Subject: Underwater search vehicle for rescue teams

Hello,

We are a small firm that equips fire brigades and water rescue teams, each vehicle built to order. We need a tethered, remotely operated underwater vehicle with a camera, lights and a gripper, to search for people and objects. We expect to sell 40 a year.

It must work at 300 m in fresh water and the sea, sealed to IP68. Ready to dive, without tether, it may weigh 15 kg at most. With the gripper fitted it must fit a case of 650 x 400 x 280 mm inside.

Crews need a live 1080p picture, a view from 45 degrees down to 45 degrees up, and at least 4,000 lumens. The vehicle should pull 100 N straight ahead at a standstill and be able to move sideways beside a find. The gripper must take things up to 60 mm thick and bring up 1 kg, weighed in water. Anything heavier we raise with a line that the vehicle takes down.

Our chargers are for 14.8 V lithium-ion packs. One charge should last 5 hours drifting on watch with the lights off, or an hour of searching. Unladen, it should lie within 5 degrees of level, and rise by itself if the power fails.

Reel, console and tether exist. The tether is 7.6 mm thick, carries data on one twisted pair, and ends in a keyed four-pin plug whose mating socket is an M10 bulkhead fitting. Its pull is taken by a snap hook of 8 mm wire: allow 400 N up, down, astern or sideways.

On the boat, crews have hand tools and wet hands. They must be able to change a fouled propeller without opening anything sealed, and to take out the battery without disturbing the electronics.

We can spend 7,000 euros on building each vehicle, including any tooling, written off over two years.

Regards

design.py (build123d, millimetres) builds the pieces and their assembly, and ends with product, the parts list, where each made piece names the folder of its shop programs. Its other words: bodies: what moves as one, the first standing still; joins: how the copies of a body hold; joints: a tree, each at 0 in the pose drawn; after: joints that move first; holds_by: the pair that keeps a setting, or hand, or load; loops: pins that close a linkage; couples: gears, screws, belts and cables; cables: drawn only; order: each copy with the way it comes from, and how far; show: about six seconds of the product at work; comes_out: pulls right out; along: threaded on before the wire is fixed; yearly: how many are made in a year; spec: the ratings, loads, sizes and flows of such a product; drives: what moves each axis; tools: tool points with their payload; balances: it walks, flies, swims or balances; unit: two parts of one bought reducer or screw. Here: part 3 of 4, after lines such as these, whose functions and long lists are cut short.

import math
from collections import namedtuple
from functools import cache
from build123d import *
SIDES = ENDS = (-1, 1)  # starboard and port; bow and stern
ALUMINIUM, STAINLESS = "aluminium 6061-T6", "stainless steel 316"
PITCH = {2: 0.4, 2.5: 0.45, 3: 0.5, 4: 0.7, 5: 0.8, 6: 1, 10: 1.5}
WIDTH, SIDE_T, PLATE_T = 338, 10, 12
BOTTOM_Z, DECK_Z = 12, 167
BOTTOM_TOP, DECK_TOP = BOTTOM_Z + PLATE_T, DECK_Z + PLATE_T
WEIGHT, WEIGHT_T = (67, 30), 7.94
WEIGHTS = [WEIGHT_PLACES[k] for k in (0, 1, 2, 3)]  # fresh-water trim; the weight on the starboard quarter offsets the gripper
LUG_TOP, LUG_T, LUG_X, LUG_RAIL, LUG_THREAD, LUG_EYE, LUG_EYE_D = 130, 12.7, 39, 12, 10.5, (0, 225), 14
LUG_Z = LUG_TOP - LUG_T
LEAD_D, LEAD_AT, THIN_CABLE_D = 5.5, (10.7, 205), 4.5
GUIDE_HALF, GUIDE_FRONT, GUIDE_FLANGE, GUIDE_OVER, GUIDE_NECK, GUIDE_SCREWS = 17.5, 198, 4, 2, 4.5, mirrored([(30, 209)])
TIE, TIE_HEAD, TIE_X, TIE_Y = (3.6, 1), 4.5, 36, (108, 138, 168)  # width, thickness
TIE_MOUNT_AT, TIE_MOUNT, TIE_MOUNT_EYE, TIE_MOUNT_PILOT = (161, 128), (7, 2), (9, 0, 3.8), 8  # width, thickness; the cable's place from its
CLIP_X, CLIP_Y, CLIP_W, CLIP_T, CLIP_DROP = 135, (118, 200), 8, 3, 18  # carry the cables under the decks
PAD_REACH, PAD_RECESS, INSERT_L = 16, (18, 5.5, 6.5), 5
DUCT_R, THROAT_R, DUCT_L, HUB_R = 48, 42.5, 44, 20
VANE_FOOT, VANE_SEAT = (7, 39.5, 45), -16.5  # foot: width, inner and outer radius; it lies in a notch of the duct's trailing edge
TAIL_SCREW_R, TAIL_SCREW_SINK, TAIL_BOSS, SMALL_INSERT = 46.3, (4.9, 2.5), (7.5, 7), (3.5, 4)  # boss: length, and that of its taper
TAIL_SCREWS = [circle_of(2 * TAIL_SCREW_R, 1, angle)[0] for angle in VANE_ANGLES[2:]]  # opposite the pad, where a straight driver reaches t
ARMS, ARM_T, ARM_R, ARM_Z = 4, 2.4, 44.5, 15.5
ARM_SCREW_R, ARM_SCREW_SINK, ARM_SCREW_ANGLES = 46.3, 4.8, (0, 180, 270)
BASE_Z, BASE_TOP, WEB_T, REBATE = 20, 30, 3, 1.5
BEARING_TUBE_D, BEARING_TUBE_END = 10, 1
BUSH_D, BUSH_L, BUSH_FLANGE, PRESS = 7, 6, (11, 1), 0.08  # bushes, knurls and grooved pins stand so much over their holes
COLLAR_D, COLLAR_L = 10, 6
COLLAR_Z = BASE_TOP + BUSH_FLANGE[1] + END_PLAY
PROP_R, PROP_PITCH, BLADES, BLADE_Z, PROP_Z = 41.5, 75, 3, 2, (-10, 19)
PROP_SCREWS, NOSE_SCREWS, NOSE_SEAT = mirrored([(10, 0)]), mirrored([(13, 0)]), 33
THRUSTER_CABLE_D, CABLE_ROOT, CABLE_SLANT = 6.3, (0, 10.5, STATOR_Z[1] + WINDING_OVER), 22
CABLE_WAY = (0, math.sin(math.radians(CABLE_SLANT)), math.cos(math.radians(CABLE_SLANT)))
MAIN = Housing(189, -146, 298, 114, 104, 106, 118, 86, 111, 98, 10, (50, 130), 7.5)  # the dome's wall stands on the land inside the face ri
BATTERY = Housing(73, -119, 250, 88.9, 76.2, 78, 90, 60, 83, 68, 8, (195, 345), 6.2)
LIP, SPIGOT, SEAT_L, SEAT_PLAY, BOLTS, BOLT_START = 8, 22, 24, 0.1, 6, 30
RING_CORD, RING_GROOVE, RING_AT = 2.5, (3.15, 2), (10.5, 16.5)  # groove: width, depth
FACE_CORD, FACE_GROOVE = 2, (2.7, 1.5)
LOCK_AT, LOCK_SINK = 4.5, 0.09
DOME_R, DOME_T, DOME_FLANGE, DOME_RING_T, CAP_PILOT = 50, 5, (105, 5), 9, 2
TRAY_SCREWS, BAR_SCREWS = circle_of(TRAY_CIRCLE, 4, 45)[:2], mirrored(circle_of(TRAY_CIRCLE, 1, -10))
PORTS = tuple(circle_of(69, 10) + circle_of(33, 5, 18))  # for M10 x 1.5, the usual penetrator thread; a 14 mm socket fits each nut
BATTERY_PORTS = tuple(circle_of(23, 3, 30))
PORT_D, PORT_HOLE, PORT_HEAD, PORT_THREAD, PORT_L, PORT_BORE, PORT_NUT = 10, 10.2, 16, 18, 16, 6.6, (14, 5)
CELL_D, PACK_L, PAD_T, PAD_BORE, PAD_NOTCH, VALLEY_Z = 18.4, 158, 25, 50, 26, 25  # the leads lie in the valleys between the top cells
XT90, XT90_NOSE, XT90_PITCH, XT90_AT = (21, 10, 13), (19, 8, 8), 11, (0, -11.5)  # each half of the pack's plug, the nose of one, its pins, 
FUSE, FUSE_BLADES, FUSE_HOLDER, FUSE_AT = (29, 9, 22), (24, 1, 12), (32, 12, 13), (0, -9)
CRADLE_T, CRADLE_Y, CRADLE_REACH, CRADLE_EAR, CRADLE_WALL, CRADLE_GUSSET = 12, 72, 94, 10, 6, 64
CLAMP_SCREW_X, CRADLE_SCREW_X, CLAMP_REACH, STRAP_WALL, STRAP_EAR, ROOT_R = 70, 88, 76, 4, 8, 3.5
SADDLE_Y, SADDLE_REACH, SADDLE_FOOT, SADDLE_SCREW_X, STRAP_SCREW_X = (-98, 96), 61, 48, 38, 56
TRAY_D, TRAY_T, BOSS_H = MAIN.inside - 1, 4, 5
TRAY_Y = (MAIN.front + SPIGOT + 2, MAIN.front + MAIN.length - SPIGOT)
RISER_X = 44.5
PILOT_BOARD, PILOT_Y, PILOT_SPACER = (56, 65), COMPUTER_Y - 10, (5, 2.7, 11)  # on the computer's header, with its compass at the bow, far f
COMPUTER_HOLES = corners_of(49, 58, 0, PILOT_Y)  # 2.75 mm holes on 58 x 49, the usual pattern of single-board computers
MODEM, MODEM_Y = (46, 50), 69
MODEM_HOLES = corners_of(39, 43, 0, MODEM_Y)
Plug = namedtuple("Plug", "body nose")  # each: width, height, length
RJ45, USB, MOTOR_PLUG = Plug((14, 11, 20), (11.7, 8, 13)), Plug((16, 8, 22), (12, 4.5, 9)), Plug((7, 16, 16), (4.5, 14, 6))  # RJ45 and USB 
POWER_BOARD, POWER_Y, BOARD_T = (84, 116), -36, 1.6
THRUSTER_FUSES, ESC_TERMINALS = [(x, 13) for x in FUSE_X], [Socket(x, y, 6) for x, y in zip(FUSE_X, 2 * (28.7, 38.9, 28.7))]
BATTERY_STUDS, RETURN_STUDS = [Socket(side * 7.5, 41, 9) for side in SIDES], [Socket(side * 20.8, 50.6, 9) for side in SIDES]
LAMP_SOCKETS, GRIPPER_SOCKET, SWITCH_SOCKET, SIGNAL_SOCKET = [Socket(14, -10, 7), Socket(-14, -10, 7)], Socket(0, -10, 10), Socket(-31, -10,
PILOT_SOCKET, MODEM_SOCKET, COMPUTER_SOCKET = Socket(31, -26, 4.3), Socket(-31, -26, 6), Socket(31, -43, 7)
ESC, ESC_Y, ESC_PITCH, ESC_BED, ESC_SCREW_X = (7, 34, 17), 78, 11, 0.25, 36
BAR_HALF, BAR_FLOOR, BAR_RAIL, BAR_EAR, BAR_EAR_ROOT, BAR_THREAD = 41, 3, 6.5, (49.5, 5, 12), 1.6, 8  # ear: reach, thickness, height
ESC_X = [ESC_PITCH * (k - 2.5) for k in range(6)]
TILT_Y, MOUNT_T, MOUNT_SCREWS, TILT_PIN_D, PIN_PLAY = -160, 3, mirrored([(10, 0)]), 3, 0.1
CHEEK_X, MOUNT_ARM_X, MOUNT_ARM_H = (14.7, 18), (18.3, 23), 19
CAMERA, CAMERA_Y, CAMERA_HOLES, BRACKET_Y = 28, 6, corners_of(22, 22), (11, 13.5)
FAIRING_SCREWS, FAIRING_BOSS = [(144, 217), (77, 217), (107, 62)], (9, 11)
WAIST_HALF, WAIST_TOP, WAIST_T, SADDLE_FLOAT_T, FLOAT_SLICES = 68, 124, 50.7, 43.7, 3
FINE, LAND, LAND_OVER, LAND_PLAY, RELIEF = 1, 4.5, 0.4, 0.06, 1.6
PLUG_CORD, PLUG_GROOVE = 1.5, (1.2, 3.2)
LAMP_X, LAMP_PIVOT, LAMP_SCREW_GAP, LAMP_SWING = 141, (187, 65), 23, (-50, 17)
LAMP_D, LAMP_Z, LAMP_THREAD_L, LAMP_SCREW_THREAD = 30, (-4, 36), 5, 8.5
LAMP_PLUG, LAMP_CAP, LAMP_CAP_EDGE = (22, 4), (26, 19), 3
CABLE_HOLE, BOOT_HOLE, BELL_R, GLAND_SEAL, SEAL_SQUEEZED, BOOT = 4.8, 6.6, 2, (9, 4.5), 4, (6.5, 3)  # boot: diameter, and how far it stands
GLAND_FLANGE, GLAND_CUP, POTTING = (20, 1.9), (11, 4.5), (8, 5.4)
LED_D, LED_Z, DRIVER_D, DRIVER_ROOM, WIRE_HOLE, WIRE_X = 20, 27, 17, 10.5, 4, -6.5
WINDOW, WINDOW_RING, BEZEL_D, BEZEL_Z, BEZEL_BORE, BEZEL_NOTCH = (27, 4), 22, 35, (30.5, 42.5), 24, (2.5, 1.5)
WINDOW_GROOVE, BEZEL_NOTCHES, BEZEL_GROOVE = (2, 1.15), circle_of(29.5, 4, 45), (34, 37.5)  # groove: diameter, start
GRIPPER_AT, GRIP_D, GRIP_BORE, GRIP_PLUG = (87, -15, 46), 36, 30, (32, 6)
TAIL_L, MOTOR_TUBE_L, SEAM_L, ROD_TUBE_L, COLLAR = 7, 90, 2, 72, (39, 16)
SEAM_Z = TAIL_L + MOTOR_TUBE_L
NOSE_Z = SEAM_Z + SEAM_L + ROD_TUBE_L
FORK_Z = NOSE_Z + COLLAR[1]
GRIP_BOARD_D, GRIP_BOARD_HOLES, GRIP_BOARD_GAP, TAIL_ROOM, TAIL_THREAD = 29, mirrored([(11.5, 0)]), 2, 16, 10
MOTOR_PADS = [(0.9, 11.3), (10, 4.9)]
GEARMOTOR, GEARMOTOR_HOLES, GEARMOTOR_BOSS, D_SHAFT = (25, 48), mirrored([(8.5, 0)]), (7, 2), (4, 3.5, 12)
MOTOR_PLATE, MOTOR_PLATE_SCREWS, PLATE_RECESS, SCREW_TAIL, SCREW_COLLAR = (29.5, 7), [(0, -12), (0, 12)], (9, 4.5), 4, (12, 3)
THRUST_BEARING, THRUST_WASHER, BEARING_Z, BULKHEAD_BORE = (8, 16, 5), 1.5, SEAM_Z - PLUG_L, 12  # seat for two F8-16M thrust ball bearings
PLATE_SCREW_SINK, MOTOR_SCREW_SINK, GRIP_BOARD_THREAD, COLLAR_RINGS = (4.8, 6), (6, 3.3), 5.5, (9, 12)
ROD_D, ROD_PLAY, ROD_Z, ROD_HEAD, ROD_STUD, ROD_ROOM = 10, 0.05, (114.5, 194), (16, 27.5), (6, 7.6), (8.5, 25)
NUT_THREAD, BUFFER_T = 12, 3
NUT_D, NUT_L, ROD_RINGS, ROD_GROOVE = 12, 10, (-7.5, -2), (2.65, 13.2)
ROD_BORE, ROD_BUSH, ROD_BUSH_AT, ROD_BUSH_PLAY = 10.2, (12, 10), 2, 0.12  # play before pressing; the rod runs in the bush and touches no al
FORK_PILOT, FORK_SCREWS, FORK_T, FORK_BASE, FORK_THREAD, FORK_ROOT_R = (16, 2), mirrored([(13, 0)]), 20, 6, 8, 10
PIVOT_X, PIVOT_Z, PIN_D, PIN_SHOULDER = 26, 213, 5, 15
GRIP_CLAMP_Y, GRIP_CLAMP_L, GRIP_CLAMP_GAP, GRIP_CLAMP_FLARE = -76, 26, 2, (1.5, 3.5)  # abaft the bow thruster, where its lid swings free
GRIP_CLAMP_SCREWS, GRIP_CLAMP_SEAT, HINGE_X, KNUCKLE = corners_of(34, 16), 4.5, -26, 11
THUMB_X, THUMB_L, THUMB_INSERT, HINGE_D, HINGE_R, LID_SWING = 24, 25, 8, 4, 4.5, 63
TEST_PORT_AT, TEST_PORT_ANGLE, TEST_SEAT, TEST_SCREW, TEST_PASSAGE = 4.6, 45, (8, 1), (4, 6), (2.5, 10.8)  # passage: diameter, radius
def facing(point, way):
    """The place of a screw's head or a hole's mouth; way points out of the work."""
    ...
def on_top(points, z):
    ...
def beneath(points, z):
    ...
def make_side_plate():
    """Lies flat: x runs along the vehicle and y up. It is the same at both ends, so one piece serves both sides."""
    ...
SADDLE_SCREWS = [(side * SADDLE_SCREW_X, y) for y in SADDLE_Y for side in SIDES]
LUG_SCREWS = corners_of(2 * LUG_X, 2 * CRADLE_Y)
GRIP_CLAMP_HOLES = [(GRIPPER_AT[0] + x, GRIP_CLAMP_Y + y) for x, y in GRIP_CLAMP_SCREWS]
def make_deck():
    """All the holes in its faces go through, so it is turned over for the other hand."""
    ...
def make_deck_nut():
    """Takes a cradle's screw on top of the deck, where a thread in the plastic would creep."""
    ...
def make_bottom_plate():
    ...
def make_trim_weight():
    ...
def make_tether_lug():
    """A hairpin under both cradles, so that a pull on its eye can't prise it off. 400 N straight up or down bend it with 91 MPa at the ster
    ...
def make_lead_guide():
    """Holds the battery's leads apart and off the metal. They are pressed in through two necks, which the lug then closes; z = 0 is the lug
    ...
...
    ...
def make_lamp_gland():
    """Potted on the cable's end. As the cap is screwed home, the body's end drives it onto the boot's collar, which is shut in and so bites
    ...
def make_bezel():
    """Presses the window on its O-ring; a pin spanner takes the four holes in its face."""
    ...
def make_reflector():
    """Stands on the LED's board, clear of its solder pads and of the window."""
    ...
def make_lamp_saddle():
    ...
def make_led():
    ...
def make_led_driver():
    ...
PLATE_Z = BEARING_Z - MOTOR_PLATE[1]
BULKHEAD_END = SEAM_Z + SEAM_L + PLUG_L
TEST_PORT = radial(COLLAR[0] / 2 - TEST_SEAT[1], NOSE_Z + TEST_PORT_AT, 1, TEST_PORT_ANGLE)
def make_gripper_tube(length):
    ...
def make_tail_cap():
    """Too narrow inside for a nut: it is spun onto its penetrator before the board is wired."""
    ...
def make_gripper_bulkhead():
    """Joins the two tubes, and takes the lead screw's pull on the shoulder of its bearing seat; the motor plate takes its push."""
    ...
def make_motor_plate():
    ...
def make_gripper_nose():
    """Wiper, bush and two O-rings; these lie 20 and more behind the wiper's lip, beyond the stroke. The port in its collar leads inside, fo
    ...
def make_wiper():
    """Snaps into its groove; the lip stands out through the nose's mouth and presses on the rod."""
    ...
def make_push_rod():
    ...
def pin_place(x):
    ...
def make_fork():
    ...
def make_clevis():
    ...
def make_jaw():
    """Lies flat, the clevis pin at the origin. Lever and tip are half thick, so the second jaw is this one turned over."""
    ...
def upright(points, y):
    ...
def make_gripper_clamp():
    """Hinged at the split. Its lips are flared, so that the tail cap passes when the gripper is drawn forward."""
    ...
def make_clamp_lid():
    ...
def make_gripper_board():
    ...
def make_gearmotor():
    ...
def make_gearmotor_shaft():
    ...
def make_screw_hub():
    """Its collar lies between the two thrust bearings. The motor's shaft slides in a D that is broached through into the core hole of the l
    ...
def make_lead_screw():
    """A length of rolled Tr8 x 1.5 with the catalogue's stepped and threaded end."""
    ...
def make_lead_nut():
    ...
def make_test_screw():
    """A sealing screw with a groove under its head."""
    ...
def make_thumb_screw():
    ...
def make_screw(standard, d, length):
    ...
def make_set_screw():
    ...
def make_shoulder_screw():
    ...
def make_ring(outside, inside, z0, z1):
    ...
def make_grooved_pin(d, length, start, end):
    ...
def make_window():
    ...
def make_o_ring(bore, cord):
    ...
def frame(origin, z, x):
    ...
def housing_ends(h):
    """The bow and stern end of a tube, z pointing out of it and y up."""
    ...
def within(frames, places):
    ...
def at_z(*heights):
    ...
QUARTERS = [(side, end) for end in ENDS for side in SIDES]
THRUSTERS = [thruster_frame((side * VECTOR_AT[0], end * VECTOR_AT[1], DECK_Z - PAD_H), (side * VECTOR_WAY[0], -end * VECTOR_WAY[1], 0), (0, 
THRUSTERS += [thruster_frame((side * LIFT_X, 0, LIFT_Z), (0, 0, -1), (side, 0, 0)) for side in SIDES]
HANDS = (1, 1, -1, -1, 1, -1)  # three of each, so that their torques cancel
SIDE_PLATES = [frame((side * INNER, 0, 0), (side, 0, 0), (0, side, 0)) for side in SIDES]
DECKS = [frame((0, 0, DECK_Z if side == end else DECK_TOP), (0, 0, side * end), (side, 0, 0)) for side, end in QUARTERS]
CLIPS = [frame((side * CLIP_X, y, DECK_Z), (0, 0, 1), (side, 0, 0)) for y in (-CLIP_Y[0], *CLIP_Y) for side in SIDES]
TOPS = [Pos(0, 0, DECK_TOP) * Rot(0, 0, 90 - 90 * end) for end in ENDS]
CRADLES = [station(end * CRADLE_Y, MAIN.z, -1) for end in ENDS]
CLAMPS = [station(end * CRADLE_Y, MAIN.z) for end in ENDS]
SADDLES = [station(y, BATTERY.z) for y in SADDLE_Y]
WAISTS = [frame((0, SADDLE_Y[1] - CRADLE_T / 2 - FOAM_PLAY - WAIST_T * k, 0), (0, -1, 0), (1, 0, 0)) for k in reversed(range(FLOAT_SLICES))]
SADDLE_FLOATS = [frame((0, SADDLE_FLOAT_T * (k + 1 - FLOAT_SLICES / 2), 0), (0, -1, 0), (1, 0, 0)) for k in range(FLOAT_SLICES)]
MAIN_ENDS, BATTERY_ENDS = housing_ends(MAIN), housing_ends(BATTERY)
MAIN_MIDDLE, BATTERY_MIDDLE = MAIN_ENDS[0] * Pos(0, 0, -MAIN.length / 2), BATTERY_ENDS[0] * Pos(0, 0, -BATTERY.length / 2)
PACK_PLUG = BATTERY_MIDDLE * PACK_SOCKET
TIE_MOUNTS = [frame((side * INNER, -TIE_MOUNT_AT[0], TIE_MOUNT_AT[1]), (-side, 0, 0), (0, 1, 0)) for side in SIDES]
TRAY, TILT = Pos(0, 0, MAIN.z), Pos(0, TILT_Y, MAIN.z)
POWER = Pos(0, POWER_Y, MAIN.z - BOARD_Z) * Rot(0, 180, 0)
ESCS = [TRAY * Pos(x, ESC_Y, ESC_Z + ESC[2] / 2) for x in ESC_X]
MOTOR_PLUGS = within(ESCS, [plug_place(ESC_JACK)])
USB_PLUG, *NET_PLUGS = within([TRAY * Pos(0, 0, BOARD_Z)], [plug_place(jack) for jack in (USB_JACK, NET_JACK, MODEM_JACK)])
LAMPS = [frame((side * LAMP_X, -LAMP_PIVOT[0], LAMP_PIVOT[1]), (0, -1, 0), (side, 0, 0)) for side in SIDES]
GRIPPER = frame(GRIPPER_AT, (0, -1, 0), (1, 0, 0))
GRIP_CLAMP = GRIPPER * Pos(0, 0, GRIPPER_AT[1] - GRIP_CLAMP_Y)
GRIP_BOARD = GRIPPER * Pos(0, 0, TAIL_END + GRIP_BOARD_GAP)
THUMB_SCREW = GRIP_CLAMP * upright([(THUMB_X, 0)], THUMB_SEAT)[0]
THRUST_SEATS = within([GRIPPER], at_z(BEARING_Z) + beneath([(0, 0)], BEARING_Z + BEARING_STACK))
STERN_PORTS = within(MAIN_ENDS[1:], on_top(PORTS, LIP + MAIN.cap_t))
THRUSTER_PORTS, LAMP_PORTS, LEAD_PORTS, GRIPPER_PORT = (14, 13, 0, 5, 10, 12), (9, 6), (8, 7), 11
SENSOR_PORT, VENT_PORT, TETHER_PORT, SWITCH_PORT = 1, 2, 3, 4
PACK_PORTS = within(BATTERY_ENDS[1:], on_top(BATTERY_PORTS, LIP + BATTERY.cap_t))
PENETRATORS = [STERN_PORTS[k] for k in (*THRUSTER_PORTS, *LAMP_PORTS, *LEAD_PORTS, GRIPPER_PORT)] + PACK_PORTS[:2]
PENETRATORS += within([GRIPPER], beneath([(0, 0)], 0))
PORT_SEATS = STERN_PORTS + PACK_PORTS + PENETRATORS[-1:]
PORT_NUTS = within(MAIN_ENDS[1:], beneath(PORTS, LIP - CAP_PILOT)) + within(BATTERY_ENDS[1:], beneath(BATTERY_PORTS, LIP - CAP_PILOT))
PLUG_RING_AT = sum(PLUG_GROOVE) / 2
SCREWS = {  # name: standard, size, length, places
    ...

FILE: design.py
    "Weight screw": ("ISO10642", 5, 20, beneath(WEIGHTS, BOTTOM_Z - WEIGHT_T + LOCK_SINK)),
    "Lug screw": ("ISO7380", 5, 22, beneath(LUG_SCREWS, LUG_Z)),
    "Guide screw": ("ISO7380", 4, 16, beneath(GUIDE_SCREWS, LUG_Z - GUIDE_FLANGE)),
    "Saddle screw": ("ISO7380", 5, 20, beneath(SADDLE_SCREWS, BOTTOM_Z)),
    "Cradle screw": ("ISO7380", 5, 30, within(CRADLES, ear_holes(CRADLE_SCREW_X, CRADLE_FACE + CRADLE_EAR, 1))),
    "Strap screw": ("ISO4762", 4, 20, within(SADDLES, ear_holes(STRAP_SCREW_X, STRAP_EAR, 1))),
    "Clamp screw": ("ISO4762", 4, 30, within(CLAMPS, ear_holes(CLAMP_SCREW_X, CLAMP_FACE + STRAP_EAR, 1))),
    "Fairing screw": ("TAPPING", 2.9, 19, beneath([(side * x, end * y) for side, end in QUARTERS for x, y in FAIRING_SCREWS], DECK_Z)),
    "Clip screw": ("TAPPING", 2.9, 9.5, within(CLIPS, beneath([(0, 0)], -CLIP_T)) + within(TIE_MOUNTS, at_z(TIE_MOUNT[1]))),
    "Pad screw": ("ISO7380", 3, 16, within(THRUSTERS[:4], within(PAD_PLACES, at_z(PLATE_T)))),
    "Lift pad screw": ("ISO7380", 3, 14, within(THRUSTERS[4:], within(PAD_PLACES, at_z(SIDE_T)))),
    "Duct screw": ("TAPPING", 2.2, 6.5, within(THRUSTERS, duct_screws(ARM_SCREW_R))),
    "Nose screw": ("TAPPING", 2.9, 9.5, within(THRUSTERS, on_top(NOSE_SCREWS, NOSE_SEAT))),
    "Tail screw": ("ISO4762", 2.5, 8, within(THRUSTERS, beneath(TAIL_SCREWS, TAIL_SCREW_SINK[1] - DUCT_L / 2))),
    "Propeller screw": ("ISO7380", 3, 8, within(THRUSTERS, beneath(PROP_SCREWS, PROP_Z[0]))),
    "Main cap screw": ("ISO4762", 3, 16, within(MAIN_ENDS[:1], on_top(bolts(MAIN), LIP + DOME_RING_T)) + within(MAIN_ENDS[1:], on_top(bolts(MAIN), LIP + MAIN.cap_t))),
    "Battery cap screw": ("ISO4762", 3, 14, within(BATTERY_ENDS, on_top(bolts(BATTERY), LIP + BATTERY.cap_t))),
    "Lock screw": ("ISO10642", 3, 10, [place for h in (MAIN, BATTERY) for place in within(housing_ends(h), lock_places(h, h.outside - 2 * LOCK_SINK, -LOCK_AT))]),
    "Tray screw": ("ISO4762", 3, 10, within([TRAY], toward_bow(BAR_SCREWS, TRAY_Y[1] - BAR_EAR[1]) + toward_bow(TRAY_SCREWS, TRAY_Y[1] - TRAY_T) + on_top(ESC_SCREWS, TRAY_T / 2))),
    "Computer screw": ("ISO4762", 2.5, 20, within([TRAY], on_top(COMPUTER_HOLES, PILOT_Z + BOARD_T))),
    "Board screw": ("TAPPING", 2.9, 9.5, within([TRAY], on_top(MODEM_HOLES, BOARD_Z + BOARD_T) + beneath(POWER_SCREWS, -BOARD_Z - BOARD_T) + toward_bow(MOUNT_SCREWS, TRAY_Y[0] - MOUNT_T))),
    "Camera screw": ("TAPPING", 2.2, 6.5, within([TILT], toward_bow(CAMERA_HOLES, CAMERA_Y))),
    "Servo screw": ("TAPPING", 2.2, 6.5, within([TILT], across(MOUNT_ARM_X[1] + 2, SERVO_SCREWS, 1))),
    "Lamp screw": ("ISO7380", 4, 20, within(LAMPS, within(LAMP_SCREWS, at_z(WIDTH / 2 - LAMP_X - LAMP_D / 2)))),
    "Gripper board screw": ("ISO4762", 2, 8, within([GRIP_BOARD], on_top(GRIP_BOARD_HOLES, BOARD_T))),
    "Motor screw": ("ISO4762", 3, 8, within([GRIPPER], on_top(GEARMOTOR_HOLES, BEARING_Z - MOTOR_SCREW_SINK[1]))),
    "Motor plate screw": ("ISO4762", 2.5, 25, within([GRIPPER], on_top(MOTOR_PLATE_SCREWS, BULKHEAD_END - PLATE_SCREW_SINK[1]))),
    "Fork screw": ("ISO4762", 3, 12, within([GRIPPER], on_top(FORK_SCREWS, FORK_Z + FORK_BASE))),
    "Gripper clamp screw": ("ISO4762", 5, 16, on_top(GRIP_CLAMP_HOLES, BOTTOM_TOP + GRIP_CLAMP_SEAT)),
}

O_RINGS = {  # name: bore, cord, places
    "Main O-ring": (MAIN.seat - 2 * RING_GROOVE[1], RING_CORD, within(MAIN_ENDS, at_z(*[-z for z in RING_AT]))),
    "Battery O-ring": (BATTERY.seat - 2 * RING_GROOVE[1], RING_CORD, within(BATTERY_ENDS, at_z(*[-z for z in RING_AT]))),
    "Main face O-ring": (MAIN.face_ring, FACE_CORD, within(MAIN_ENDS, at_z(LIP - FACE_GROOVE[1] / 2))),
    "Battery face O-ring": (BATTERY.face_ring, FACE_CORD, within(BATTERY_ENDS, at_z(LIP - FACE_GROOVE[1] / 2))),
    "Port O-ring": (PORT_D, PLUG_CORD, within(PORT_SEATS, at_z(WINDOW_GROOVE[1] / 2))),
    "Window O-ring": (WINDOW_RING, PLUG_CORD, within(LAMPS, at_z(LAMP_Z[1] - WINDOW_GROOVE[1] / 2))),
    "Lamp O-ring": (LAMP_PLUG[0] - 2, PLUG_CORD, within(LAMPS, at_z(LAMP_Z[0] - PLUG_RING_AT))),
    "Gripper O-ring": (GRIP_PLUG[0] - 2, PLUG_CORD, within([GRIPPER], at_z(TAIL_L + PLUG_RING_AT, SEAM_Z - PLUG_RING_AT, SEAM_Z + SEAM_L + PLUG_RING_AT, NOSE_Z - PLUG_RING_AT))),
    "Rod O-ring": (ROD_D, FACE_CORD, within([GRIPPER], at_z(*[NOSE_Z + z for z in ROD_RINGS]))),
    "Test O-ring": (TEST_SCREW[0], 1, within([GRIPPER], within(TEST_PORT, at_z(0.375)))),
}


def copies(piece, places):
    return [place * piece for place in places]


def screws(name):
    return copies(make_screw(*SCREWS[name][:3]), SCREWS[name][3])


def o_rings(name):
    return copies(make_o_ring(*O_RINGS[name][:2]), O_RINGS[name][2])


if __name__ == "__main__":
    assembly = Compound(children=[
        Pos(0, 0, BOTTOM_Z) * make_bottom_plate(),  # Bottom plate-1
        *copies(make_side_plate(), SIDE_PLATES),  # Side plate
        *copies(make_deck(), DECKS),  # Deck
        *copies(make_deck_nut(), on_top([(side * CRADLE_SCREW_X, end * CRADLE_Y) for side, end in QUARTERS], DECK_TOP)),  # Deck nut
        *copies(make_trim_weight(), [Pos(x, y, BOTTOM_Z) * Rot(180, 0, 0) for x, y in WEIGHTS]),  # Trim weight
        Pos(0, 0, LUG_Z) * make_tether_lug(),  # Tether lug-1
        Pos(0, 0, LUG_Z) * make_lead_guide(),  # Lead guide-1
        *copies(make_cable_tie(), [frame((0, y, LUG_Z), (0, -1, 0), (1, 0, 0)) for y in TIE_Y]),  # Cable tie
        *copies(make_tie_mount(), TIE_MOUNTS),  # Tie mount
        *copies(make_cable_clip(), CLIPS),  # Cable clip
        *copies(make_cradle(), CRADLES),  # Cradle
        *copies(make_tube_clamp(), CLAMPS),  # Tube clamp
        *copies(make_battery_saddle(), SADDLES),  # Battery saddle
        *copies(make_battery_strap(), SADDLES),  # Battery strap
        *copies(make_fairing(1), TOPS),  # Fairing A
        *copies(make_fairing(-1), TOPS),  # Fairing B
        *copies(make_float(1), TOPS),  # Float A
        *copies(make_float(-1), TOPS),  # Float B
        *copies(make_waist_float(), WAISTS),  # Waist float
        *copies(make_saddle_float(), SADDLE_FLOATS),  # Saddle float
        *copies(make_duct(), THRUSTERS),  # Duct
        *copies(make_tail_cone(), THRUSTERS),  # Tail cone
        *copies(make_thruster_base(), THRUSTERS),  # Thruster base
        *copies(make_nose_cone(), THRUSTERS),  # Nose cone
        *copies(make_propeller(1), [t for t, hand in zip(THRUSTERS, HANDS) if hand > 0]),  # Propeller RH
        *copies(make_propeller(-1), [t for t, hand in zip(THRUSTERS, HANDS) if hand < 0]),  # Propeller LH
        *copies(make_rotor_base(), THRUSTERS),  # Rotor base
        *copies(make_rotor_shaft(), THRUSTERS),  # Rotor shaft
        *copies(make_stator(), THRUSTERS),  # Stator
        *copies(make_magnet_ring(), THRUSTERS),  # Magnet rotor
        *copies(make_bush(), within(THRUSTERS, at_z(BASE_TOP) + beneath([(0, 0)], BEARING_TUBE_END))),  # Bush
        *copies(make_collar(), within(THRUSTERS, at_z(COLLAR_Z))),  # Shaft collar
        *copies(make_set_screw(), within(THRUSTERS, radial(COLLAR_D / 2, COLLAR_Z + COLLAR_L / 2, 1))),  # Collar screw
        *copies(make_ring(4, 3, -INSERT_L, 0), within(THRUSTERS, PAD_PLACES)),  # Pad insert
        *copies(make_ring(SMALL_INSERT[0], 2.5, -SMALL_INSERT[1], 0), within(THRUSTERS, beneath(TAIL_SCREWS, VANE_SEAT))),  # Tail insert
        MAIN_MIDDLE * make_tube(MAIN),  # Main tube-1
        *copies(make_flange(MAIN), MAIN_ENDS),  # Main flange
        MAIN_ENDS[0] * Pos(0, 0, LIP) * make_dome(),  # Dome-1
        MAIN_ENDS[0] * Pos(0, 0, LIP) * make_dome_ring(),  # Dome ring-1
        MAIN_ENDS[1] * Pos(0, 0, LIP) * make_cap(MAIN, PORTS),  # Stern cap-1
        *copies(make_liner(CRADLE_FACE), CRADLES),  # Cradle liner
        *copies(make_liner(0), CLAMPS),  # Clamp liner
        BATTERY_MIDDLE * make_tube(BATTERY),  # Battery tube-1
        *copies(make_flange(BATTERY), BATTERY_ENDS),  # Battery flange
        BATTERY_ENDS[0] * Pos(0, 0, LIP) * make_cap(BATTERY),  # Battery bow cap-1
        BATTERY_ENDS[1] * Pos(0, 0, LIP) * make_cap(BATTERY, BATTERY_PORTS),  # Battery stern cap-1
        *copies(make_battery_band(), SADDLES),  # Battery band
        BATTERY_MIDDLE * make_battery_pack(),  # Battery pack-1
        PACK_PLUG * make_plug(Plug(XT90, XT90_NOSE)),  # Battery plug-1
        BATTERY_MIDDLE * FUSE_SOCKET * make_plug(Plug(FUSE, FUSE_BLADES)),  # Battery fuse-1
        *copies(make_pack_pad(), within([BATTERY_MIDDLE], at_z(PACK_L / 2, -PACK_L / 2 - PAD_T))),  # Pack pad
        *copies(make_port("penetrator"), PENETRATORS),  # Penetrator
        *copies(make_port_nut(), PORT_NUTS),  # Port nut
        *copies(make_port("vent"), [STERN_PORTS[VENT_PORT], PACK_PORTS[2]]),  # Vent plug
        STERN_PORTS[SWITCH_PORT] * make_port("switch"),  # Main switch-1
        STERN_PORTS[SENSOR_PORT] * make_port("sensor"),  # Depth sensor-1
        STERN_PORTS[TETHER_PORT] * make_port("connector"),  # Tether connector-1
        TRAY * make_tray(),  # Tray-1
        TRAY * Pos(0, 0, BOARD_Z) * make_computer(),  # Computer-1
        *copies(make_ring(SMALL_INSERT[0], 2.5, -SMALL_INSERT[1], 0), within([TRAY], on_top(COMPUTER_HOLES, BOARD_Z))),  # Computer insert
        *copies(make_ring(*PILOT_SPACER[:2], -PILOT_SPACER[2], 0), within([TRAY], on_top(COMPUTER_HOLES, PILOT_Z))),  # Autopilot spacer
        TRAY * Pos(0, 0, PILOT_Z) * make_autopilot(),  # Autopilot-1
        TRAY * Pos(0, 0, BOARD_Z) * make_modem(),  # Tether interface-1
        POWER * make_power_board(),  # Power board-1
        *copies(make_plug(RJ45), NET_PLUGS),  # Network plug
        USB_PLUG * make_plug(USB),  # USB plug-1
        *copies(make_esc(), ESCS),  # Speed controller
        *copies(make_plug(MOTOR_PLUG), MOTOR_PLUGS),  # Motor plug
        TRAY * make_esc_bar(),  # Controller bar-1
        TILT * make_camera_mount(),  # Camera mount-1
        TILT * make_camera_bracket(),  # Camera bracket-1
        TILT * make_camera(),  # Camera-1
        TILT * make_servo_case(),  # Tilt servo-1
        TILT * make_servo_output(),  # Tilt servo output-1
        TILT * facing((-MOUNT_ARM_X[1], 0, 0), (1, 0, 0)) * make_grooved_pin(TILT_PIN_D, 8, 0.4, 4),  # Tilt pin-1
        *copies(make_lamp_body(), LAMPS),  # Lamp body
        *copies(make_lamp_cap(), LAMPS),  # Lamp cap
        *copies(make_gland_seal(), LAMPS),  # Gland seal
        *copies(make_lamp_gland(), LAMPS),  # Lamp gland
        *copies(make_ring(POTTING[0] - 0.04, THIN_CABLE_D + 0.1, GLAND_TOP - POTTING[1], GLAND_TOP), LAMPS),  # Lamp potting
        *copies(make_bezel(), LAMPS),  # Bezel
        *copies(make_reflector(), LAMPS),  # Reflector
        *copies(make_lamp_saddle(), LAMPS),  # Lamp saddle
        *copies(make_window(), within(LAMPS, at_z(LAMP_Z[1]))),  # Lamp window
        *copies(make_led(), within(LAMPS, at_z(LED_Z))),  # LED
        *copies(make_led_driver(), within(LAMPS, at_z(LAMP_PLUG_END + DRIVER_ROOM))),  # LED driver
        GRIPPER * make_tail_cap(),  # Tail cap-1
        GRIPPER * Pos(0, 0, TAIL_L) * make_gripper_tube(MOTOR_TUBE_L),  # Motor tube-1
        GRIPPER * make_gripper_bulkhead(),  # Gripper bulkhead-1
        GRIPPER * Pos(0, 0, SEAM_Z + SEAM_L) * make_gripper_tube(ROD_TUBE_L),  # Rod tube-1
        GRIPPER * make_gripper_nose(),  # Gripper nose-1
        GRIPPER * Pos(0, 0, NOSE_Z + ROD_BUSH_AT) * make_ring(ROD_BUSH[0] + PRESS, ROD_D + ROD_BUSH_PLAY, 0, ROD_BUSH[1]),  # Rod bush-1
        GRIPPER * Pos(0, 0, FORK_Z) * make_wiper(),  # Rod wiper-1
        GRIPPER * TEST_PORT[0] * make_test_screw(),  # Test screw-1
        GRIPPER * make_motor_plate(),  # Motor plate-1
        GRIPPER * Pos(0, 0, PLATE_Z) * make_gearmotor(),  # Gearmotor-1
        GRIPPER * Pos(0, 0, PLATE_Z) * make_gearmotor_shaft(),  # Gearmotor shaft-1
        GRIP_BOARD * make_gripper_board(),  # Gripper board-1
        *copies(make_ring(4, 2.2, -GRIP_BOARD_GAP, 0), within([GRIP_BOARD], on_top(GRIP_BOARD_HOLES, 0))),  # Board spacer
        GRIPPER * make_screw_hub(),  # Screw hub-1
        GRIPPER * make_lead_screw(),  # Lead screw-1
        GRIPPER * Pos(0, 0, ROD_Z[0]) * make_lead_nut(),  # Lead nut-1
        *copies(make_ring(THRUST_BEARING[1] - 0.2, THRUST_BEARING[0], THRUST_WASHER + 0.05, THRUST_BEARING[2]), THRUST_SEATS),  # Bearing inner ring
        *copies(make_ring(THRUST_BEARING[1], THRUST_BEARING[0] + 0.2, 0, THRUST_WASHER), THRUST_SEATS),  # Bearing outer ring
        GRIPPER * Pos(0, 0, ROD_Z[0] + ROD_HEAD[1]) * make_ring(ROD_HEAD[0], ROD_D, 0, BUFFER_T),  # Rod buffer-1
        GRIPPER * make_push_rod(),  # Push rod-1
        GRIPPER * make_fork(),  # Fork-1
        GRIPPER * make_clevis(),  # Clevis-1
        *copies(make_jaw(), [GRIPPER * Pos(0, 0, PIVOT_Z) * Rot(0, 0, 90 - 90 * side) * Rot(90, 0, 0) for side in SIDES]),  # Jaw
        *copies(make_shoulder_screw(), [GRIPPER * pin_place(x) for x in (-PIVOT_X, PIVOT_X, 0)]),  # Jaw pin
        GRIP_CLAMP * make_gripper_clamp(),  # Gripper clamp-1
        GRIP_CLAMP * make_clamp_lid(),  # Clamp lid-1
        GRIP_CLAMP * Pos(HINGE_X, 0, -GRIP_CLAMP_L / 2) * make_grooved_pin(HINGE_D, GRIP_CLAMP_L, GRIP_CLAMP_L / 3, 2 * GRIP_CLAMP_L / 3),  # Hinge pin-1
        GRIP_CLAMP * upright([(THUMB_X, 0)], -GRIP_CLAMP_GAP / 2)[0] * make_ring(6, 5, -THUMB_INSERT, 0),  # Clamp insert-1
        THUMB_SCREW * make_thumb_screw(),  # Thumb screw-1
        *screws("Frame screw"),  # Frame screw
        *screws("Weight screw"),  # Weight screw
        *screws("Lug screw"),  # Lug screw
        *screws("Guide screw"),  # Guide screw
        *screws("Saddle screw"),  # Saddle screw
        *screws("Cradle screw"),  # Cradle screw
        *screws("Strap screw"),  # Strap screw
        *screws("Clamp screw"),  # Clamp screw
        *screws("Fairing screw"),  # Fairing screw
        *screws("Clip screw"),  # Clip screw
        *screws("Pad screw"),  # Pad screw
        *screws("Lift pad screw"),  # Lift pad screw
        *screws("Duct screw"),  # Duct screw
        *screws("Nose screw"),  # Nose screw
        *screws("Tail screw"),  # Tail screw
        *screws("Propeller screw"),  # Propeller screw
        *screws("Main cap screw"),  # Main cap screw
        *screws("Battery cap screw"),  # Battery cap screw
        *screws("Lock screw"),  # Lock screw
        *screws("Tray screw"),  # Tray screw
        *screws("Computer screw"),  # Computer screw
        *screws("Board screw"),  # Board screw
        *screws("Camera screw"),  # Camera screw
        *screws("Servo screw"),  # Servo screw
        *screws("Lamp screw"),  # Lamp screw
        *screws("Gripper board screw"),  # Gripper board screw
        *screws("Motor screw"),  # Motor screw
        *screws("Motor plate screw"),  # Motor plate screw
        *screws("Fork screw"),  # Fork screw
        *screws("Gripper clamp screw"),  # Gripper clamp screw
        *o_rings("Main O-ring"),  # Main O-ring
        *o_rings("Battery O-ring"),  # Battery O-ring
        *o_rings("Main face O-ring"),  # Main face O-ring
        *o_rings("Battery face O-ring"),  # Battery face O-ring
        *o_rings("Port O-ring"),  # Port O-ring
        *o_rings("Window O-ring"),  # Window O-ring
        *o_rings("Lamp O-ring"),  # Lamp O-ring
        *o_rings("Gripper O-ring"),  # Gripper O-ring
        *o_rings("Rod O-ring"),  # Rod O-ring
        *o_rings("Test O-ring"),  # Test O-ring
    ])


# ================================================================ The product

def folder(name):
    return name.lower().replace(" ", "_")


def made(material, finish, *names, **more):
    return {name: {"folder": folder(name), "material": material, "finish": finish, **more} for name in names}


def thread(male, d, pitch, start, end):
    """A thread between two points, or between two heights on the axis."""
    start, end = ([0, 0, p] if isinstance(p, (int, float)) else list(p) for p in (start, end))
    return {"male": male, "d": d, "pitch": pitch, "from": start, "to": end}


def plug_thread(size, z, way):
    return thread(True, size[0], FINE, z + way * (LAND + RELIEF), z + way * (LAND + RELIEF + size[1]))


def socket_thread(size, z, way):
    return thread(False, size[0], FINE, z + way * (LAND + 1), z + way * (LAND + RELIEF + size[1] + 0.4))


def unit(name, finish, material, grams, **more):
    return {"bought": name, "finish": finish, "material": material, "grams": grams, **more}


def port(name, finish, grams):
    return unit(name, finish, ALUMINIUM, grams, threads=[thread(True, PORT_D, PITCH[PORT_D], 0, -PORT_THREAD)])


def n(name, *numbers):
    return [f"{name}-{k}" for k in numbers]


def lot(name, k, count):
    """The k-th set of copies, counted from 0, where each set has so many."""
    return n(name, *range(k * count + 1, (k + 1) * count + 1))


def spot(place, point=(0, 0, 0)):
    return (place * Pos(*point)).position


def way(place, direction=(0, 0, 1)):
    return spot(place, direction) - spot(place)


def listed(vector):
    return [round(v, 4) for v in vector]


def put(names, direction=None, travel=40, **more):
    step = {"put": [names] if isinstance(names, str) else names}
    return {**step, "from": listed(direction), "travel": travel, **more} if direction is not None else {**step, **more}


def group(name, steps, direction, travel):
    return [{"group": name, "steps": steps}, put("@" + name, direction, travel)]


UP, DOWN, AHEAD, ASTERN = (0, 0, 1), (0, 0, -1), (0, -1, 0), (0, 1, 0)
PROPELLERS = [f"Propeller {'RH' if hand > 0 else 'LH'}-{HANDS[:k + 1].count(hand)}" for k, hand in enumerate(HANDS)]


def thruster_steps(k):
    t, i = THRUSTERS[k], k + 1
    nose, pad = way(t), way(t, (0, 1, 0))
    rotor = [put(f"Rotor base-{i}"), put(f"Rotor shaft-{i}", nose, 12), put(f"Magnet rotor-{i}", nose, 50)]
    duct = [put(f"Duct-{i}"), put(lot("Pad insert", k, 4), pad, 8), put(lot("Tail insert", k, 2), -nose, 12)]
    return [put(f"Thruster base-{i}"), put(f"Stator-{i}", -nose, 22), put(f"Bush-{2 * i - 1}", nose, 8), put(f"Bush-{2 * i}", -nose, 8), *group(f"rotor {i}", rotor, -nose, 50),
            put(f"Shaft collar-{i}", nose, 10), put(f"Collar screw-{i}", way(t, (1, 0, 0)), 20), put(f"Nose cone-{i}", nose, 15), put(lot("Nose screw", k, 2), nose, 32), *group(f"duct {i}", duct, -nose, 50),
            *[put(name, way(t * place), 15) for name, place in zip(lot("Duct screw", k, len(ARM_SCREW_ANGLES)), duct_screws(ARM_R))]]


def propeller_steps(k):
    """On the finished vehicle, as when a propeller is changed."""
    tail = -way(THRUSTERS[k])
    return [put(PROPELLERS[k], tail, 30), put(lot("Propeller screw", k, 2), tail, 12), put(f"Tail cone-{k + 1}", tail, 12), put(lot("Tail screw", k, 2), tail, 12)]


def lamp_steps(k):
    i = k + 1
    gland = [put(f"Lamp gland-{i}"), put(f"Lamp potting-{i}", in_place="poured")]
    cap = [put(f"Lamp cap-{i}"), put(f"Gland seal-{i}", AHEAD, 25), *group(f"gland {i}", gland, AHEAD, 15)]
    return [put(f"Lamp body-{i}"), put(f"LED-{i}", AHEAD, 12), put(f"Reflector-{i}", AHEAD, 12), put(f"Window O-ring-{i}", AHEAD, 5), put(f"Lamp window-{i}", AHEAD, 5), put(f"Bezel-{i}", AHEAD, 15),
            put(f"LED driver-{i}", ASTERN, 12), put(f"Lamp O-ring-{i}", ASTERN, 12), *group(f"lamp cap {i}", cap, ASTERN, 15)]


def flange_steps(name, k, outward):
    """A flange with its three O-rings."""
    inward = -Vector(outward)
    return [put(f"{name} flange-{k + 1}"), put(f"{name} O-ring-{2 * k + 1}", inward, 15), put(f"{name} O-ring-{2 * k + 2}", inward, 10), put(f"{name} face O-ring-{k + 1}", outward, 5)]


def lock_steps(k):
    return [put(f"Lock screw-{j + 1}", way(SCREWS["Lock screw"][3][j]), 14) for j in (2 * k, 2 * k + 1)]


def main_housing_steps():
    """The tray end is wired on the vehicle: each cable's penetrator goes into the cap, the cap onto the flange, and the motor plugs are mated; then the tube slides on from the bow.

    For service the clamps and the stern lock screws come out and the tube is drawn forward; once the leads are unplugged, the cap comes off with its cables.
    """
    camera = [put("Camera bracket-1"), put("Camera-1", AHEAD, 25), put(lot("Camera screw", 0, 4), AHEAD, 25)]
    bar = [put("Controller bar-1"), put(lot("Speed controller", 0, 6), UP, 20)]
    cap = [put("Stern cap-1"), put(lot("Port O-ring", 0, len(PORTS)), ASTERN, 5), put(lot("Penetrator", 0, 11) + ["Depth sensor-1", "Vent plug-1", "Main switch-1", "Tether connector-1"], ASTERN, 30),
           put(lot("Port nut", 0, len(PORTS)), AHEAD, 10)]
    stern = [*flange_steps("Main", 1, ASTERN), *group("controllers", bar, AHEAD, 10), put(lot("Tray screw", 0, 2), AHEAD, 12),
             put("Tray-1", UP, 80), put(lot("Tray screw", 1, 2), AHEAD, 12), put(lot("Tray screw", 2, 2) + lot("Computer insert", 0, 4), UP, 12),
             put(["Computer-1", "Tether interface-1"], UP, 50), put(lot("Autopilot spacer", 0, 4), UP, 15), put("Autopilot-1", UP, 35), put(lot("Computer screw", 0, 4) + lot("Board screw", 0, 4), UP, 50),
             put(["Network plug-1", "USB plug-1"], ASTERN, 15), put("Network plug-2", AHEAD, 15), put("Power board-1", DOWN, 50), put(lot("Board screw", 1, 4), DOWN, 50),
             put("Camera mount-1", AHEAD, 10), put(n("Board screw", 9, 10), AHEAD, 60), *group("camera", camera, AHEAD, 35), put("Tilt pin-1", (-1, 0, 0), 12),
             put(["Tilt servo-1", "Tilt servo output-1"], (1, 0, 0), 15), put(lot("Servo screw", 0, 2), (1, 0, 0), 25),
             *group("stern cap", cap, ASTERN, 15), put(lot("Main cap screw", 1, BOLTS), ASTERN, 20), put(lot("Motor plug", 0, 6), path=[[0, 8, 0], [0, 0, 60]])]
    bow = [*flange_steps("Main", 0, AHEAD), put("Dome-1", AHEAD, 10), put("Dome ring-1", AHEAD, 65), put(lot("Main cap screw", 0, BOLTS), AHEAD, 20)]
    return [*group("tray end", stern, UP, 130), put("Main tube-1", AHEAD, 390), *lock_steps(1), *group("dome end", bow, AHEAD, 55), *lock_steps(0)]


def battery_housing_steps():
    """The pack goes in and out at the bow, so the stern end and its leads stay put."""
    bow = [*flange_steps("Battery", 0, AHEAD), put("Battery bow cap-1", AHEAD, 10), put(lot("Battery cap screw", 0, BOLTS), AHEAD, 20)]
    cap = [put("Battery stern cap-1"), put(n("Port O-ring", 16, 17, 18), ASTERN, 5), put(n("Penetrator", 12, 13) + ["Vent plug-2"], ASTERN, 20), put(n("Port nut", 16, 17, 18), AHEAD, 10)]
    stern = [*flange_steps("Battery", 1, ASTERN), *group("battery cap", cap, ASTERN, 15), put(lot("Battery cap screw", 1, BOLTS), ASTERN, 20)]
    pack = [put("Battery pack-1"), put("Pack pad-1", AHEAD, 5), put("Pack pad-2", ASTERN, 5), put("Battery fuse-1", ASTERN, 30)]
    floats = [put(name, ASTERN, 210) for name in lot("Waist float", 0, FLOAT_SLICES)]
    return [put("Battery tube-1"), *floats, put(lot("Battery band", 0, 2), in_place="wound"), *group("battery stern", stern, ASTERN, 30), *lock_steps(3),
            *group("pack", pack, AHEAD, 245), put("Battery plug-1", AHEAD, 60), *group("battery bow", bow, AHEAD, 30), *lock_steps(2)]


def gripper_steps():
    screw = [put("Screw hub-1"), put("Lead screw-1", AHEAD, 10), put(["Bearing inner ring-1", "Bearing outer ring-1"], ASTERN, 12), put(["Bearing inner ring-2", "Bearing outer ring-2"], AHEAD, 50)]
    motor = [put("Motor plate-1"), put(["Gearmotor-1", "Gearmotor shaft-1"], ASTERN, 15), put(lot("Motor screw", 0, 2), AHEAD, 15)]
    rod = [put("Push rod-1"), put("Lead nut-1", ASTERN, 14), put("Rod buffer-1", AHEAD, 62)]
    nose = [put("Gripper nose-1"), put("Gripper O-ring-4", ASTERN, 14), put("Rod O-ring-1", ASTERN, 8), put("Rod O-ring-2", AHEAD, 22), put("Rod bush-1", AHEAD, 18), put("Rod wiper-1", AHEAD, 8)]
    tail = [put("Tail cap-1"), put("Gripper O-ring-1", AHEAD, 14), put("Port O-ring-19", ASTERN, 5), put("Penetrator-14", ASTERN, 20), put(lot("Board spacer", 0, 2), AHEAD, 5),
            put("Gripper board-1", AHEAD, 5), put(lot("Gripper board screw", 0, 2), AHEAD, 12)]
    return [put("Gripper bulkhead-1"), put("Gripper O-ring-2", ASTERN, 14), put("Gripper O-ring-3", AHEAD, 14), *group("lead screw", screw, ASTERN, 70), *group("gearmotor", motor, ASTERN, 15),
            put(lot("Motor plate screw", 0, 2), AHEAD, 35), *group("rod", rod, AHEAD, 32), put("Rod tube-1", AHEAD, 110), *group("nose", nose, AHEAD, 50), put("Fork-1", AHEAD, 20),
            put(lot("Fork screw", 0, 2), AHEAD, 45), put("Clevis-1", AHEAD, 30), put("Jaw-1", AHEAD, 20), put("Jaw-2", path=[[0, -2, 0], [40, -10, 0]]), put(lot("Jaw pin", 0, 3), UP, 25),
            put("Motor tube-1", ASTERN, 75), *group("tail", tail, ASTERN, 25), *[put(name, way(GRIPPER * TEST_PORT[0]), 10) for name in ("Test O-ring-1", "Test screw-1")]]


def side_steps(k):
    inward = (-SIDES[k], 0, 0)
    outward = (SIDES[k], 0, 0)
    return [put(f"Side plate-{k + 1}"), put(f"Lamp saddle-{k + 1}", inward, 10), *group(f"lamp {k + 1}", lamp_steps(k), inward, 10), put(lot("Lamp screw", k, 2), outward, 24),
            put(f"Tie mount-{k + 1}", inward, 10), put(f"Clip screw-{len(CLIPS) + k + 1}", inward, 12)]


def deck_steps(k):
    clips = (1, 2) if k == 0 else (3, 4, 5, 6)
    return [put(lot("Deck", k, 2), UP, 10), put(lot("Deck nut", k, 2), UP, 10), put(lot("Cradle screw", k, 2), DOWN, 34), put(n("Cable clip", *clips), DOWN, 10), put(n("Clip screw", *clips), DOWN, 25),
            *[step for j in (2 * k, 2 * k + 1) for step in group(f"thruster {j + 1}", thruster_steps(j), DOWN, 10)], put(lot("Pad screw", k, 8), UP, 20),
            put([f"Float A-{k + 1}", f"Float B-{k + 1}"], UP, 10), put([f"Fairing A-{k + 1}", f"Fairing B-{k + 1}"], UP, 65), put(lot("Fairing screw", k, 6), DOWN, 22)]


def top_steps():
    return [put("Tether lug-1"), put(lot("Cradle", 0, 2), UP, 15), put(lot("Lug screw", 0, 4), DOWN, 20), put(lot("Cradle liner", 0, 2), UP, 40),
            *[put(name, UP, 50) for name in lot("Saddle float", 0, FLOAT_SLICES)], *deck_steps(0), *deck_steps(1)]

ORDER = [put("Bottom plate-1"), put(lot("Trim weight", 0, len(WEIGHTS)), DOWN, 10), put(lot("Weight screw", 0, len(WEIGHTS)), DOWN, 24),
         put("Gripper clamp-1", UP, 10), put(lot("Gripper clamp screw", 0, 4) + ["Clamp insert-1"], UP, 45),
         *group("gripper", gripper_steps(), UP, 40), put("Clamp lid-1", UP, 25), put("Hinge pin-1", AHEAD, 28), put("Thumb screw-1", UP, 25),
         put(lot("Battery saddle", 0, 2), UP, 10), put(lot("Saddle screw", 0, 4), DOWN, 24),
         *group("battery housing", battery_housing_steps(), UP, 80), put(lot("Battery strap", 0, 2), UP, 55), put(lot("Strap screw", 0, 4), UP, 50),
         *[step for k, side in enumerate(SIDES) for step in (*group(f"side {k + 1}", side_steps(k), (side, 0, 0), 110), put(lot("Frame screw", k, 2), (side, 0, 0), 28))],
         *group("top", top_steps(), UP, 190), *[put(lot("Frame screw", k + 2, 2), (side, 0, 0), 28) for k, (side, _) in enumerate(QUARTERS)],
         *[step for k, side in enumerate(SIDES) for step in (*group(f"thruster {k + 5}", thruster_steps(k + 4), UP, 120), put(lot("Lift pad screw", k, 4), (side, 0, 0), 18))],
         *main_housing_steps(), *[step for k in (1, 2) for step in group(f"tube clamp {k}", [put(f"Tube clamp-{k}"), put(f"Clamp liner-{k}", DOWN, 70)], UP, 75)], put(lot("Clamp screw", 0, 4), UP, 70),
         put("Lead guide-1", DOWN, 20), put(lot("Guide screw", 0, 2), DOWN, 20), put(lot("Cable tie", 0, len(TIE_Y)), in_place="tied"), *[step for k in range(6) for step in propeller_steps(k)]]


BLACK, RED, WHITE, BLUE, GREEN = "black rubber", "#b02820 rubber", "white plastic", "#2a62b8 rubber", "green plastic"


def cable(d, finish, *corners, on="frame", loose_end=()):
    """A cable along straight runs between the corners, which it rounds with a little over three diameters' radius. A loose end goes on to a moving body."""
    points = [Vector(c) for c in corners]
    ways = [(b - a).normalized() for a, b in zip(points, points[1:])]
    through = [(points[0], ways[0])]
    for corner, before, after in zip(points[1:], ways, ways[1:]):
        reach = max(3.3 * d * math.tan(math.radians(before.get_angle(after)) / 2), d / 2)
        through += [(corner - before * reach, before), (corner + after * reach, after)]
    through.append((points[-1], ways[-1]))
    return {"d": d, "finish": finish, "through": [[on, listed(p), listed(w)] for p, w in through] + list(loose_end)}


STERN_Y, ESC_MID, ESC_FRONT = MAIN.front + MAIN.length, MAIN.z + ESC_Z + ESC[2] / 2, ESC_Y - ESC[1] / 2
PILOT_TOP, BILGE_Z = MAIN.z + PILOT_Z + BOARD_T, 149.5
CORE_D, CORE_PITCH, PIN_PITCH, ARCH_Y = 2.2, 2.3, 4.5, (143, 122)
LAMP_NAMES = ["starboard lamp", "port lamp"]


def through_port(k, turn_y=STERN_Y + LIP + MAIN.cap_t - PORT_THREAD):
    """From astern of a port, or from the inner end of its fitting, to a corner inside the flange."""
    x, _, z = spot(STERN_PORTS[k])
    return (x, turn_y, z), (x, STERN_Y - 4, z)


def plugged(socket):
    return spot(POWER, (socket.x, socket.y, BOARD_T + socket.height))


def plug_tail(place, plug):
    return spot(place, (0, 0, -plug.body[2]))


def thruster_cable(k):
    """Its jacket ends in the penetrator. Inside, the three cores arch over to their plug, which gives it 25 mm and more of slack."""
    side, t = SIDES[k % 2], THRUSTERS[k]
    run, turn_y, esc, arch = [([(153, -60, 161), (153, 230, 161), (72, 230, 161)], 230, 3, 20), ([(112, 80, 149), (63, 86, 160), (63, 168, 161), (63, 208, 148)], 208, 5, 16),
                              ([(141, 44, 136), (146, 86, 161), (146, 222, 161), (70, 222, 161)], 222, 4, 26)][k // 2]
    tail, end = plug_tail(MOTOR_PLUGS[esc if side > 0 else 5 - esc], MOTOR_PLUG), Vector(through_port(THRUSTER_PORTS[k])[0])
    jacket = cable(THRUSTER_CABLE_D, BLACK, spot(t, CABLE_ROOT), spot(t, Vector(CABLE_ROOT) + Vector(CABLE_WAY) * 48), *[(side * u, y, z) for u, y, z in run], (end.X, turn_y, end.Z), end)
    arch_way = [end, (end.X, ARCH_Y[0], end.Z), (tail.X, ARCH_Y[0], MAIN.z + arch), (tail.X, ARCH_Y[1], MAIN.z + arch)]
    cores = [cable(CORE_D, finish, *[Vector(p) + (j * CORE_PITCH, 0, 0) for p in arch_way], *[(tail.X + j * CORE_PITCH, y, tail.Z + j * PIN_PITCH) for y in (ARCH_Y[1], tail.Y)])
             for j, finish in zip((-1, 0, 1), (BLUE, WHITE, GREEN))]
    return [jacket, *cores]


def battery_lead(k):
    """From the plug at the pack's bow, aft over the cells, and in one short loop through the guide to the stern cap."""
    (x, _, z), stud, side = spot(PACK_PORTS[k]), plugged(BATTERY_STUDS[1 - k]), SIDES[k]
    pin, (guide_x, loop_y) = spot(PACK_PLUG, (side * XT90_PITCH / 2, 0, -XT90[2])), LEAD_AT
    valley = [(side * CELL_D / 2, y, BATTERY.z + VALLEY_Z) for y in (pin.Y - 19, 96)]
    return cable(LEAD_D, (BLACK, RED)[k], pin, pin - (0, 19, 0), *valley, (x, 120, z), (side * guide_x, loop_y, z), *through_port(LEAD_PORTS[k], loop_y),
                 (stud.X, 100, 161), (stud.X, 40, 161), (stud.X, 20, stud.Z), stud)


def lamp_cable(k):
    """Tied to the side plate above the lamp; the bight below the tie lets the lamp be aimed."""
    side, socket = SIDES[k], plugged(LAMP_SOCKETS[k])
    tie_x, tie_y, tie_z = spot(TIE_MOUNTS[1], TIE_MOUNT_EYE)
    run = [(74, 214, 154.5), (156, 214, 154.5), (156, -120, 154.5), (tie_x, tie_y, 154.5), (tie_x, tie_y, tie_z - 12), (152, -139, 92)]
    inside = [[LAMP_NAMES[k], listed(spot(LAMPS[k], (0, 0, z))), AHEAD] for z in (LAMP_CAP_Z - BOOT[1], LAMP_PLUG_END + DRIVER_ROOM - 3)]
    return cable(THIN_CABLE_D, BLACK, socket, (socket.X, socket.Y, BILGE_Z), (socket.X, 40, BILGE_Z), (side * 20, 104, 155), *through_port(LAMP_PORTS[k], 214)[::-1],
                 *[(side * x, y, z) for x, y, z in run], loose_end=inside)


def gripper_cable():
    """Up beside the floats, and aft under the ties on the lug's port rail."""
    socket, (x, _, z), port_z, rail_z = plugged(GRIPPER_SOCKET), GRIPPER_AT, spot(STERN_PORTS[GRIPPER_PORT]).Z, LUG_TOP + THIN_CABLE_D / 2 + 0.1
    return cable(THIN_CABLE_D, BLACK, spot(GRIP_BOARD), (x, 16, z), (73, 54, rail_z), (71, 76, rail_z), (TIE_X, 94, rail_z), (TIE_X, 186, rail_z), (0, 192, 140), (0, 204, port_z),
                 (0, 136, port_z), (0, 136, BILGE_Z), (0, socket.Y, BILGE_Z), socket)


def pair(d, apart, *corners, on="frame"):
    """A red and a black wire side by side."""
    return [cable(d, finish, *[Vector(c) + Vector(apart) * side / 2 for c in corners], on=on) for side, finish in zip(SIDES, (RED, BLACK))]


def esc_leads(k):
    """Plus from its fused terminal and minus from its side's stud, both in ring lugs, and the signal lead through the shelf to the autopilot."""
    x, terminal, stud = ESC_X[k], plugged(ESC_TERMINALS[k]), plugged(RETURN_STUDS[k < 3])
    side, y, z, pin = math.copysign(1, x), 34 + abs(x) / 3, ESC_MID + 5.5, (math.copysign(18, x) - 0.4 * x, PILOT_TOP + 5)
    lug = stud + ((x - side * 1.5 * ESC_PITCH) / 4, 0, 0)
    return [cable(2.4, RED, terminal, (terminal.X, terminal.Y + 6, 167.5), (terminal.X, 24, 167.5), (x, 44, ESC_MID - 5), (x, ESC_FRONT, ESC_MID - 5)),
            cable(2.4, BLACK, lug, lug + (0, 12, 1), (x, 44, ESC_MID), (x, ESC_FRONT, ESC_MID)),
            cable(1.2, WHITE, (x, ESC_FRONT, z), (x, y, z), (side * RISER_X, y, z), (side * RISER_X, y, 210), (pin[0], -20, pin[1]), (pin[0], PILOT_Y + 32, pin[1]))]


def riser(socket, y, z):
    """From a socket round the edge of the power board and up through a slot of the shelf."""
    plug_end = plugged(socket)
    x, low = math.copysign(RISER_X, plug_end.X), plug_end.Z - 5
    return plug_end, (plug_end.X, plug_end.Y, low), (x, y, low), (x, y, z)


def to_pilot(y):
    """Into the autopilot's starboard sockets."""
    return (-34, y, PILOT_TOP + 3), (-26, y, PILOT_TOP + 3)


SERVO_LEAD = [(32, TILT_Y + SERVO_Y[1], MAIN.z), (32, -136, MAIN.z), (24, -130, 211), (21, -117, 214), (14, -109, 214), (14, PILOT_Y - 22, 214)]
NET_TAILS, USB_TAIL = [plug_tail(place, RJ45) for place in NET_PLUGS], plug_tail(USB_PLUG, USB)
# The camera's lead hangs in a bight between mount and bracket, which pays out as the camera looks up
USB_BIGHT = [(0, -129, 219), (0, -129, 171), (0, -137, 171), (0, -137, 180)]

# Rails
#   14.8 V, 75 A: battery pack with its protection board and an 80 A fuse; an XT90 plug and two 6 mm2 leads to the power board's studs, then shunt and solid-state switch.
#     The main switch on the stern cap opens that switch within 0.5 ms, at full load too, and so cuts every drive; the console's disarm, or a lost link, stops the thrusters.
#   14.8 V, 6 x 30 A fuses: a speed controller each, 25 A at most. The autopilot reads the shunt and holds their sum to 66 A: 16.5 A or 244 W each at full ahead.
#   14.8 V, 2 x 3 A fuses: the lamps. 14.8 V, 5 A fuse: the gripper.
#   5 V, 3 A: autopilot, tilt servo, depth sensor and tether interface. 5 V, 3 A: computer and camera, through the autopilot's header. Both from converters on the power board.
# Loads and sensors
#   Six thruster motors: a 30 A sensorless speed controller each, by a 3 x 1.3 mm2 cable and a keyed plug; its supply wires go to screw terminals of 50 A and more, its signal lead to the autopilot.
#   Gripper motor, 3.3 A: H-bridge with current sensing on the gripper board; three cores (supply, ground, 3.3 V pulse) from the power board.
#   Two LEDs, 1.4 A: a driver in each lamp; three cores (supply, ground, dimming) from the power board.
#   Tilt servo: a three-core lead from the autopilot. Depth sensor: I2C lead to the autopilot. Current and voltage: six-core lead to the autopilot.
#   Autopilot: on the computer's header. Camera: a flat USB lead to the computer. Computer: Ethernet to the tether interface, whose pair ends at the tether connector. No brakes, no encoders.
CABLES = [
    *[part for k in range(6) for part in thruster_cable(k)], *[lead for k in range(6) for lead in esc_leads(k)], *[battery_lead(k) for k in range(2)], *[lamp_cable(k) for k in range(2)], gripper_cable(),
    *[wire for lamp, name in zip(LAMPS, LAMP_NAMES)
      for wire in pair(1.3, (0, 0, 1.6), spot(lamp, (WIRE_X - 0.3, 0, LAMP_PLUG_END + DRIVER_ROOM)), spot(lamp, (WIRE_X - 0.3, 0, LED_Z + BOARD_T)), on=name)],
    # The motor's leads are 80 long and are twisted back before the tail cap is screwed on
    *[cable(1.3, finish, spot(GRIP_BOARD, (x, y, BOARD_T)), spot(GRIPPER, (x, y, PLATE_Z - GEARMOTOR[1]))) for (x, y), finish in zip(MOTOR_PADS, (BLACK, RED))],
    cable(1.3, RED, *riser(PILOT_SOCKET, -58, 205), *to_pilot(-74)),
    cable(1.3, WHITE, *riser(SIGNAL_SOCKET, -50, 208), *to_pilot(-66)),
    *pair(1.3, (-1.6, 1.8, 0), *riser(COMPUTER_SOCKET, -104, 206), *to_pilot(-94)),
    *pair(1.2, (1.6, 1.8, 0), *riser(MODEM_SOCKET, -58, 199), (33, -48, 199), (33, 60, 200), (26, MODEM_Y + 6, 200), (15, MODEM_Y + 6, 200)),
    *pair(1.2, (1.6, 1.8, 0), *riser(SWITCH_SOCKET, -50, 204), (38, -30, 204), (38, 90, 204), (28, 112, 211), *through_port(SWITCH_PORT)[::-1]),
    cable(1.5, WHITE, *through_port(SENSOR_PORT), (-23, 100, 222), (-23, -63, 222), (-23, -63, PILOT_TOP + 6)),
    cable(2.4, "#e2d62e rubber", *through_port(TETHER_PORT), (8, 118, 221), (0, 104, 204), (0, MODEM_Y + MODEM[1] / 2, 204)),
    cable(4, BLUE, NET_TAILS[0], NET_TAILS[0] + (0, 6, 0), NET_TAILS[1] - (0, 6, 0), NET_TAILS[1]),
    *pair(1, (2.8, 0, 0), *SERVO_LEAD), cable(1, WHITE, *SERVO_LEAD),
    cable(1, BLACK, USB_TAIL, USB_TAIL + (0, 6, 0), (0, USB_TAIL.Y + 6, 222), (0, -100, 222), (0, -110, 219), *USB_BIGHT,
          loose_end=[["camera", listed(spot(TILT, (0, BRACKET_Y[1], 0))), AHEAD]]),
]

THUMB_TURNS = 360 * THUMB_L / PITCH[5]
THRUSTER_MOTOR = "frameless outrunner motor 28 x 14, potted, 9 slots, 12 poles, 16 V 350 W"
SERVO_NAME, GEARMOTOR_NAME = "micro servo 5 V 0.15 N m, 180 degrees", "DC motor with planetary gearbox, 25 mm, 12 V 3.3 A stall, 27:1, 340 rpm"
LEAD_SCREW_NAME, THRUST_BEARING_NAME = "lead screw Tr8 x 1.5 x 32, one end stepped to M5 x 8, with bronze nut", "thrust ball bearing F8-16M, 8 x 16 x 5, 4.9 kN static"

product = {
    "name": "Search and rescue ROV, 300 m",
    "yearly": 40,
    "pieces": {
        **made("HDPE", "#403c3c plastic", "Side plate", "Deck", "Bottom plate"),
        **made(STAINLESS, "#2a2828 paint", "Trim weight"),
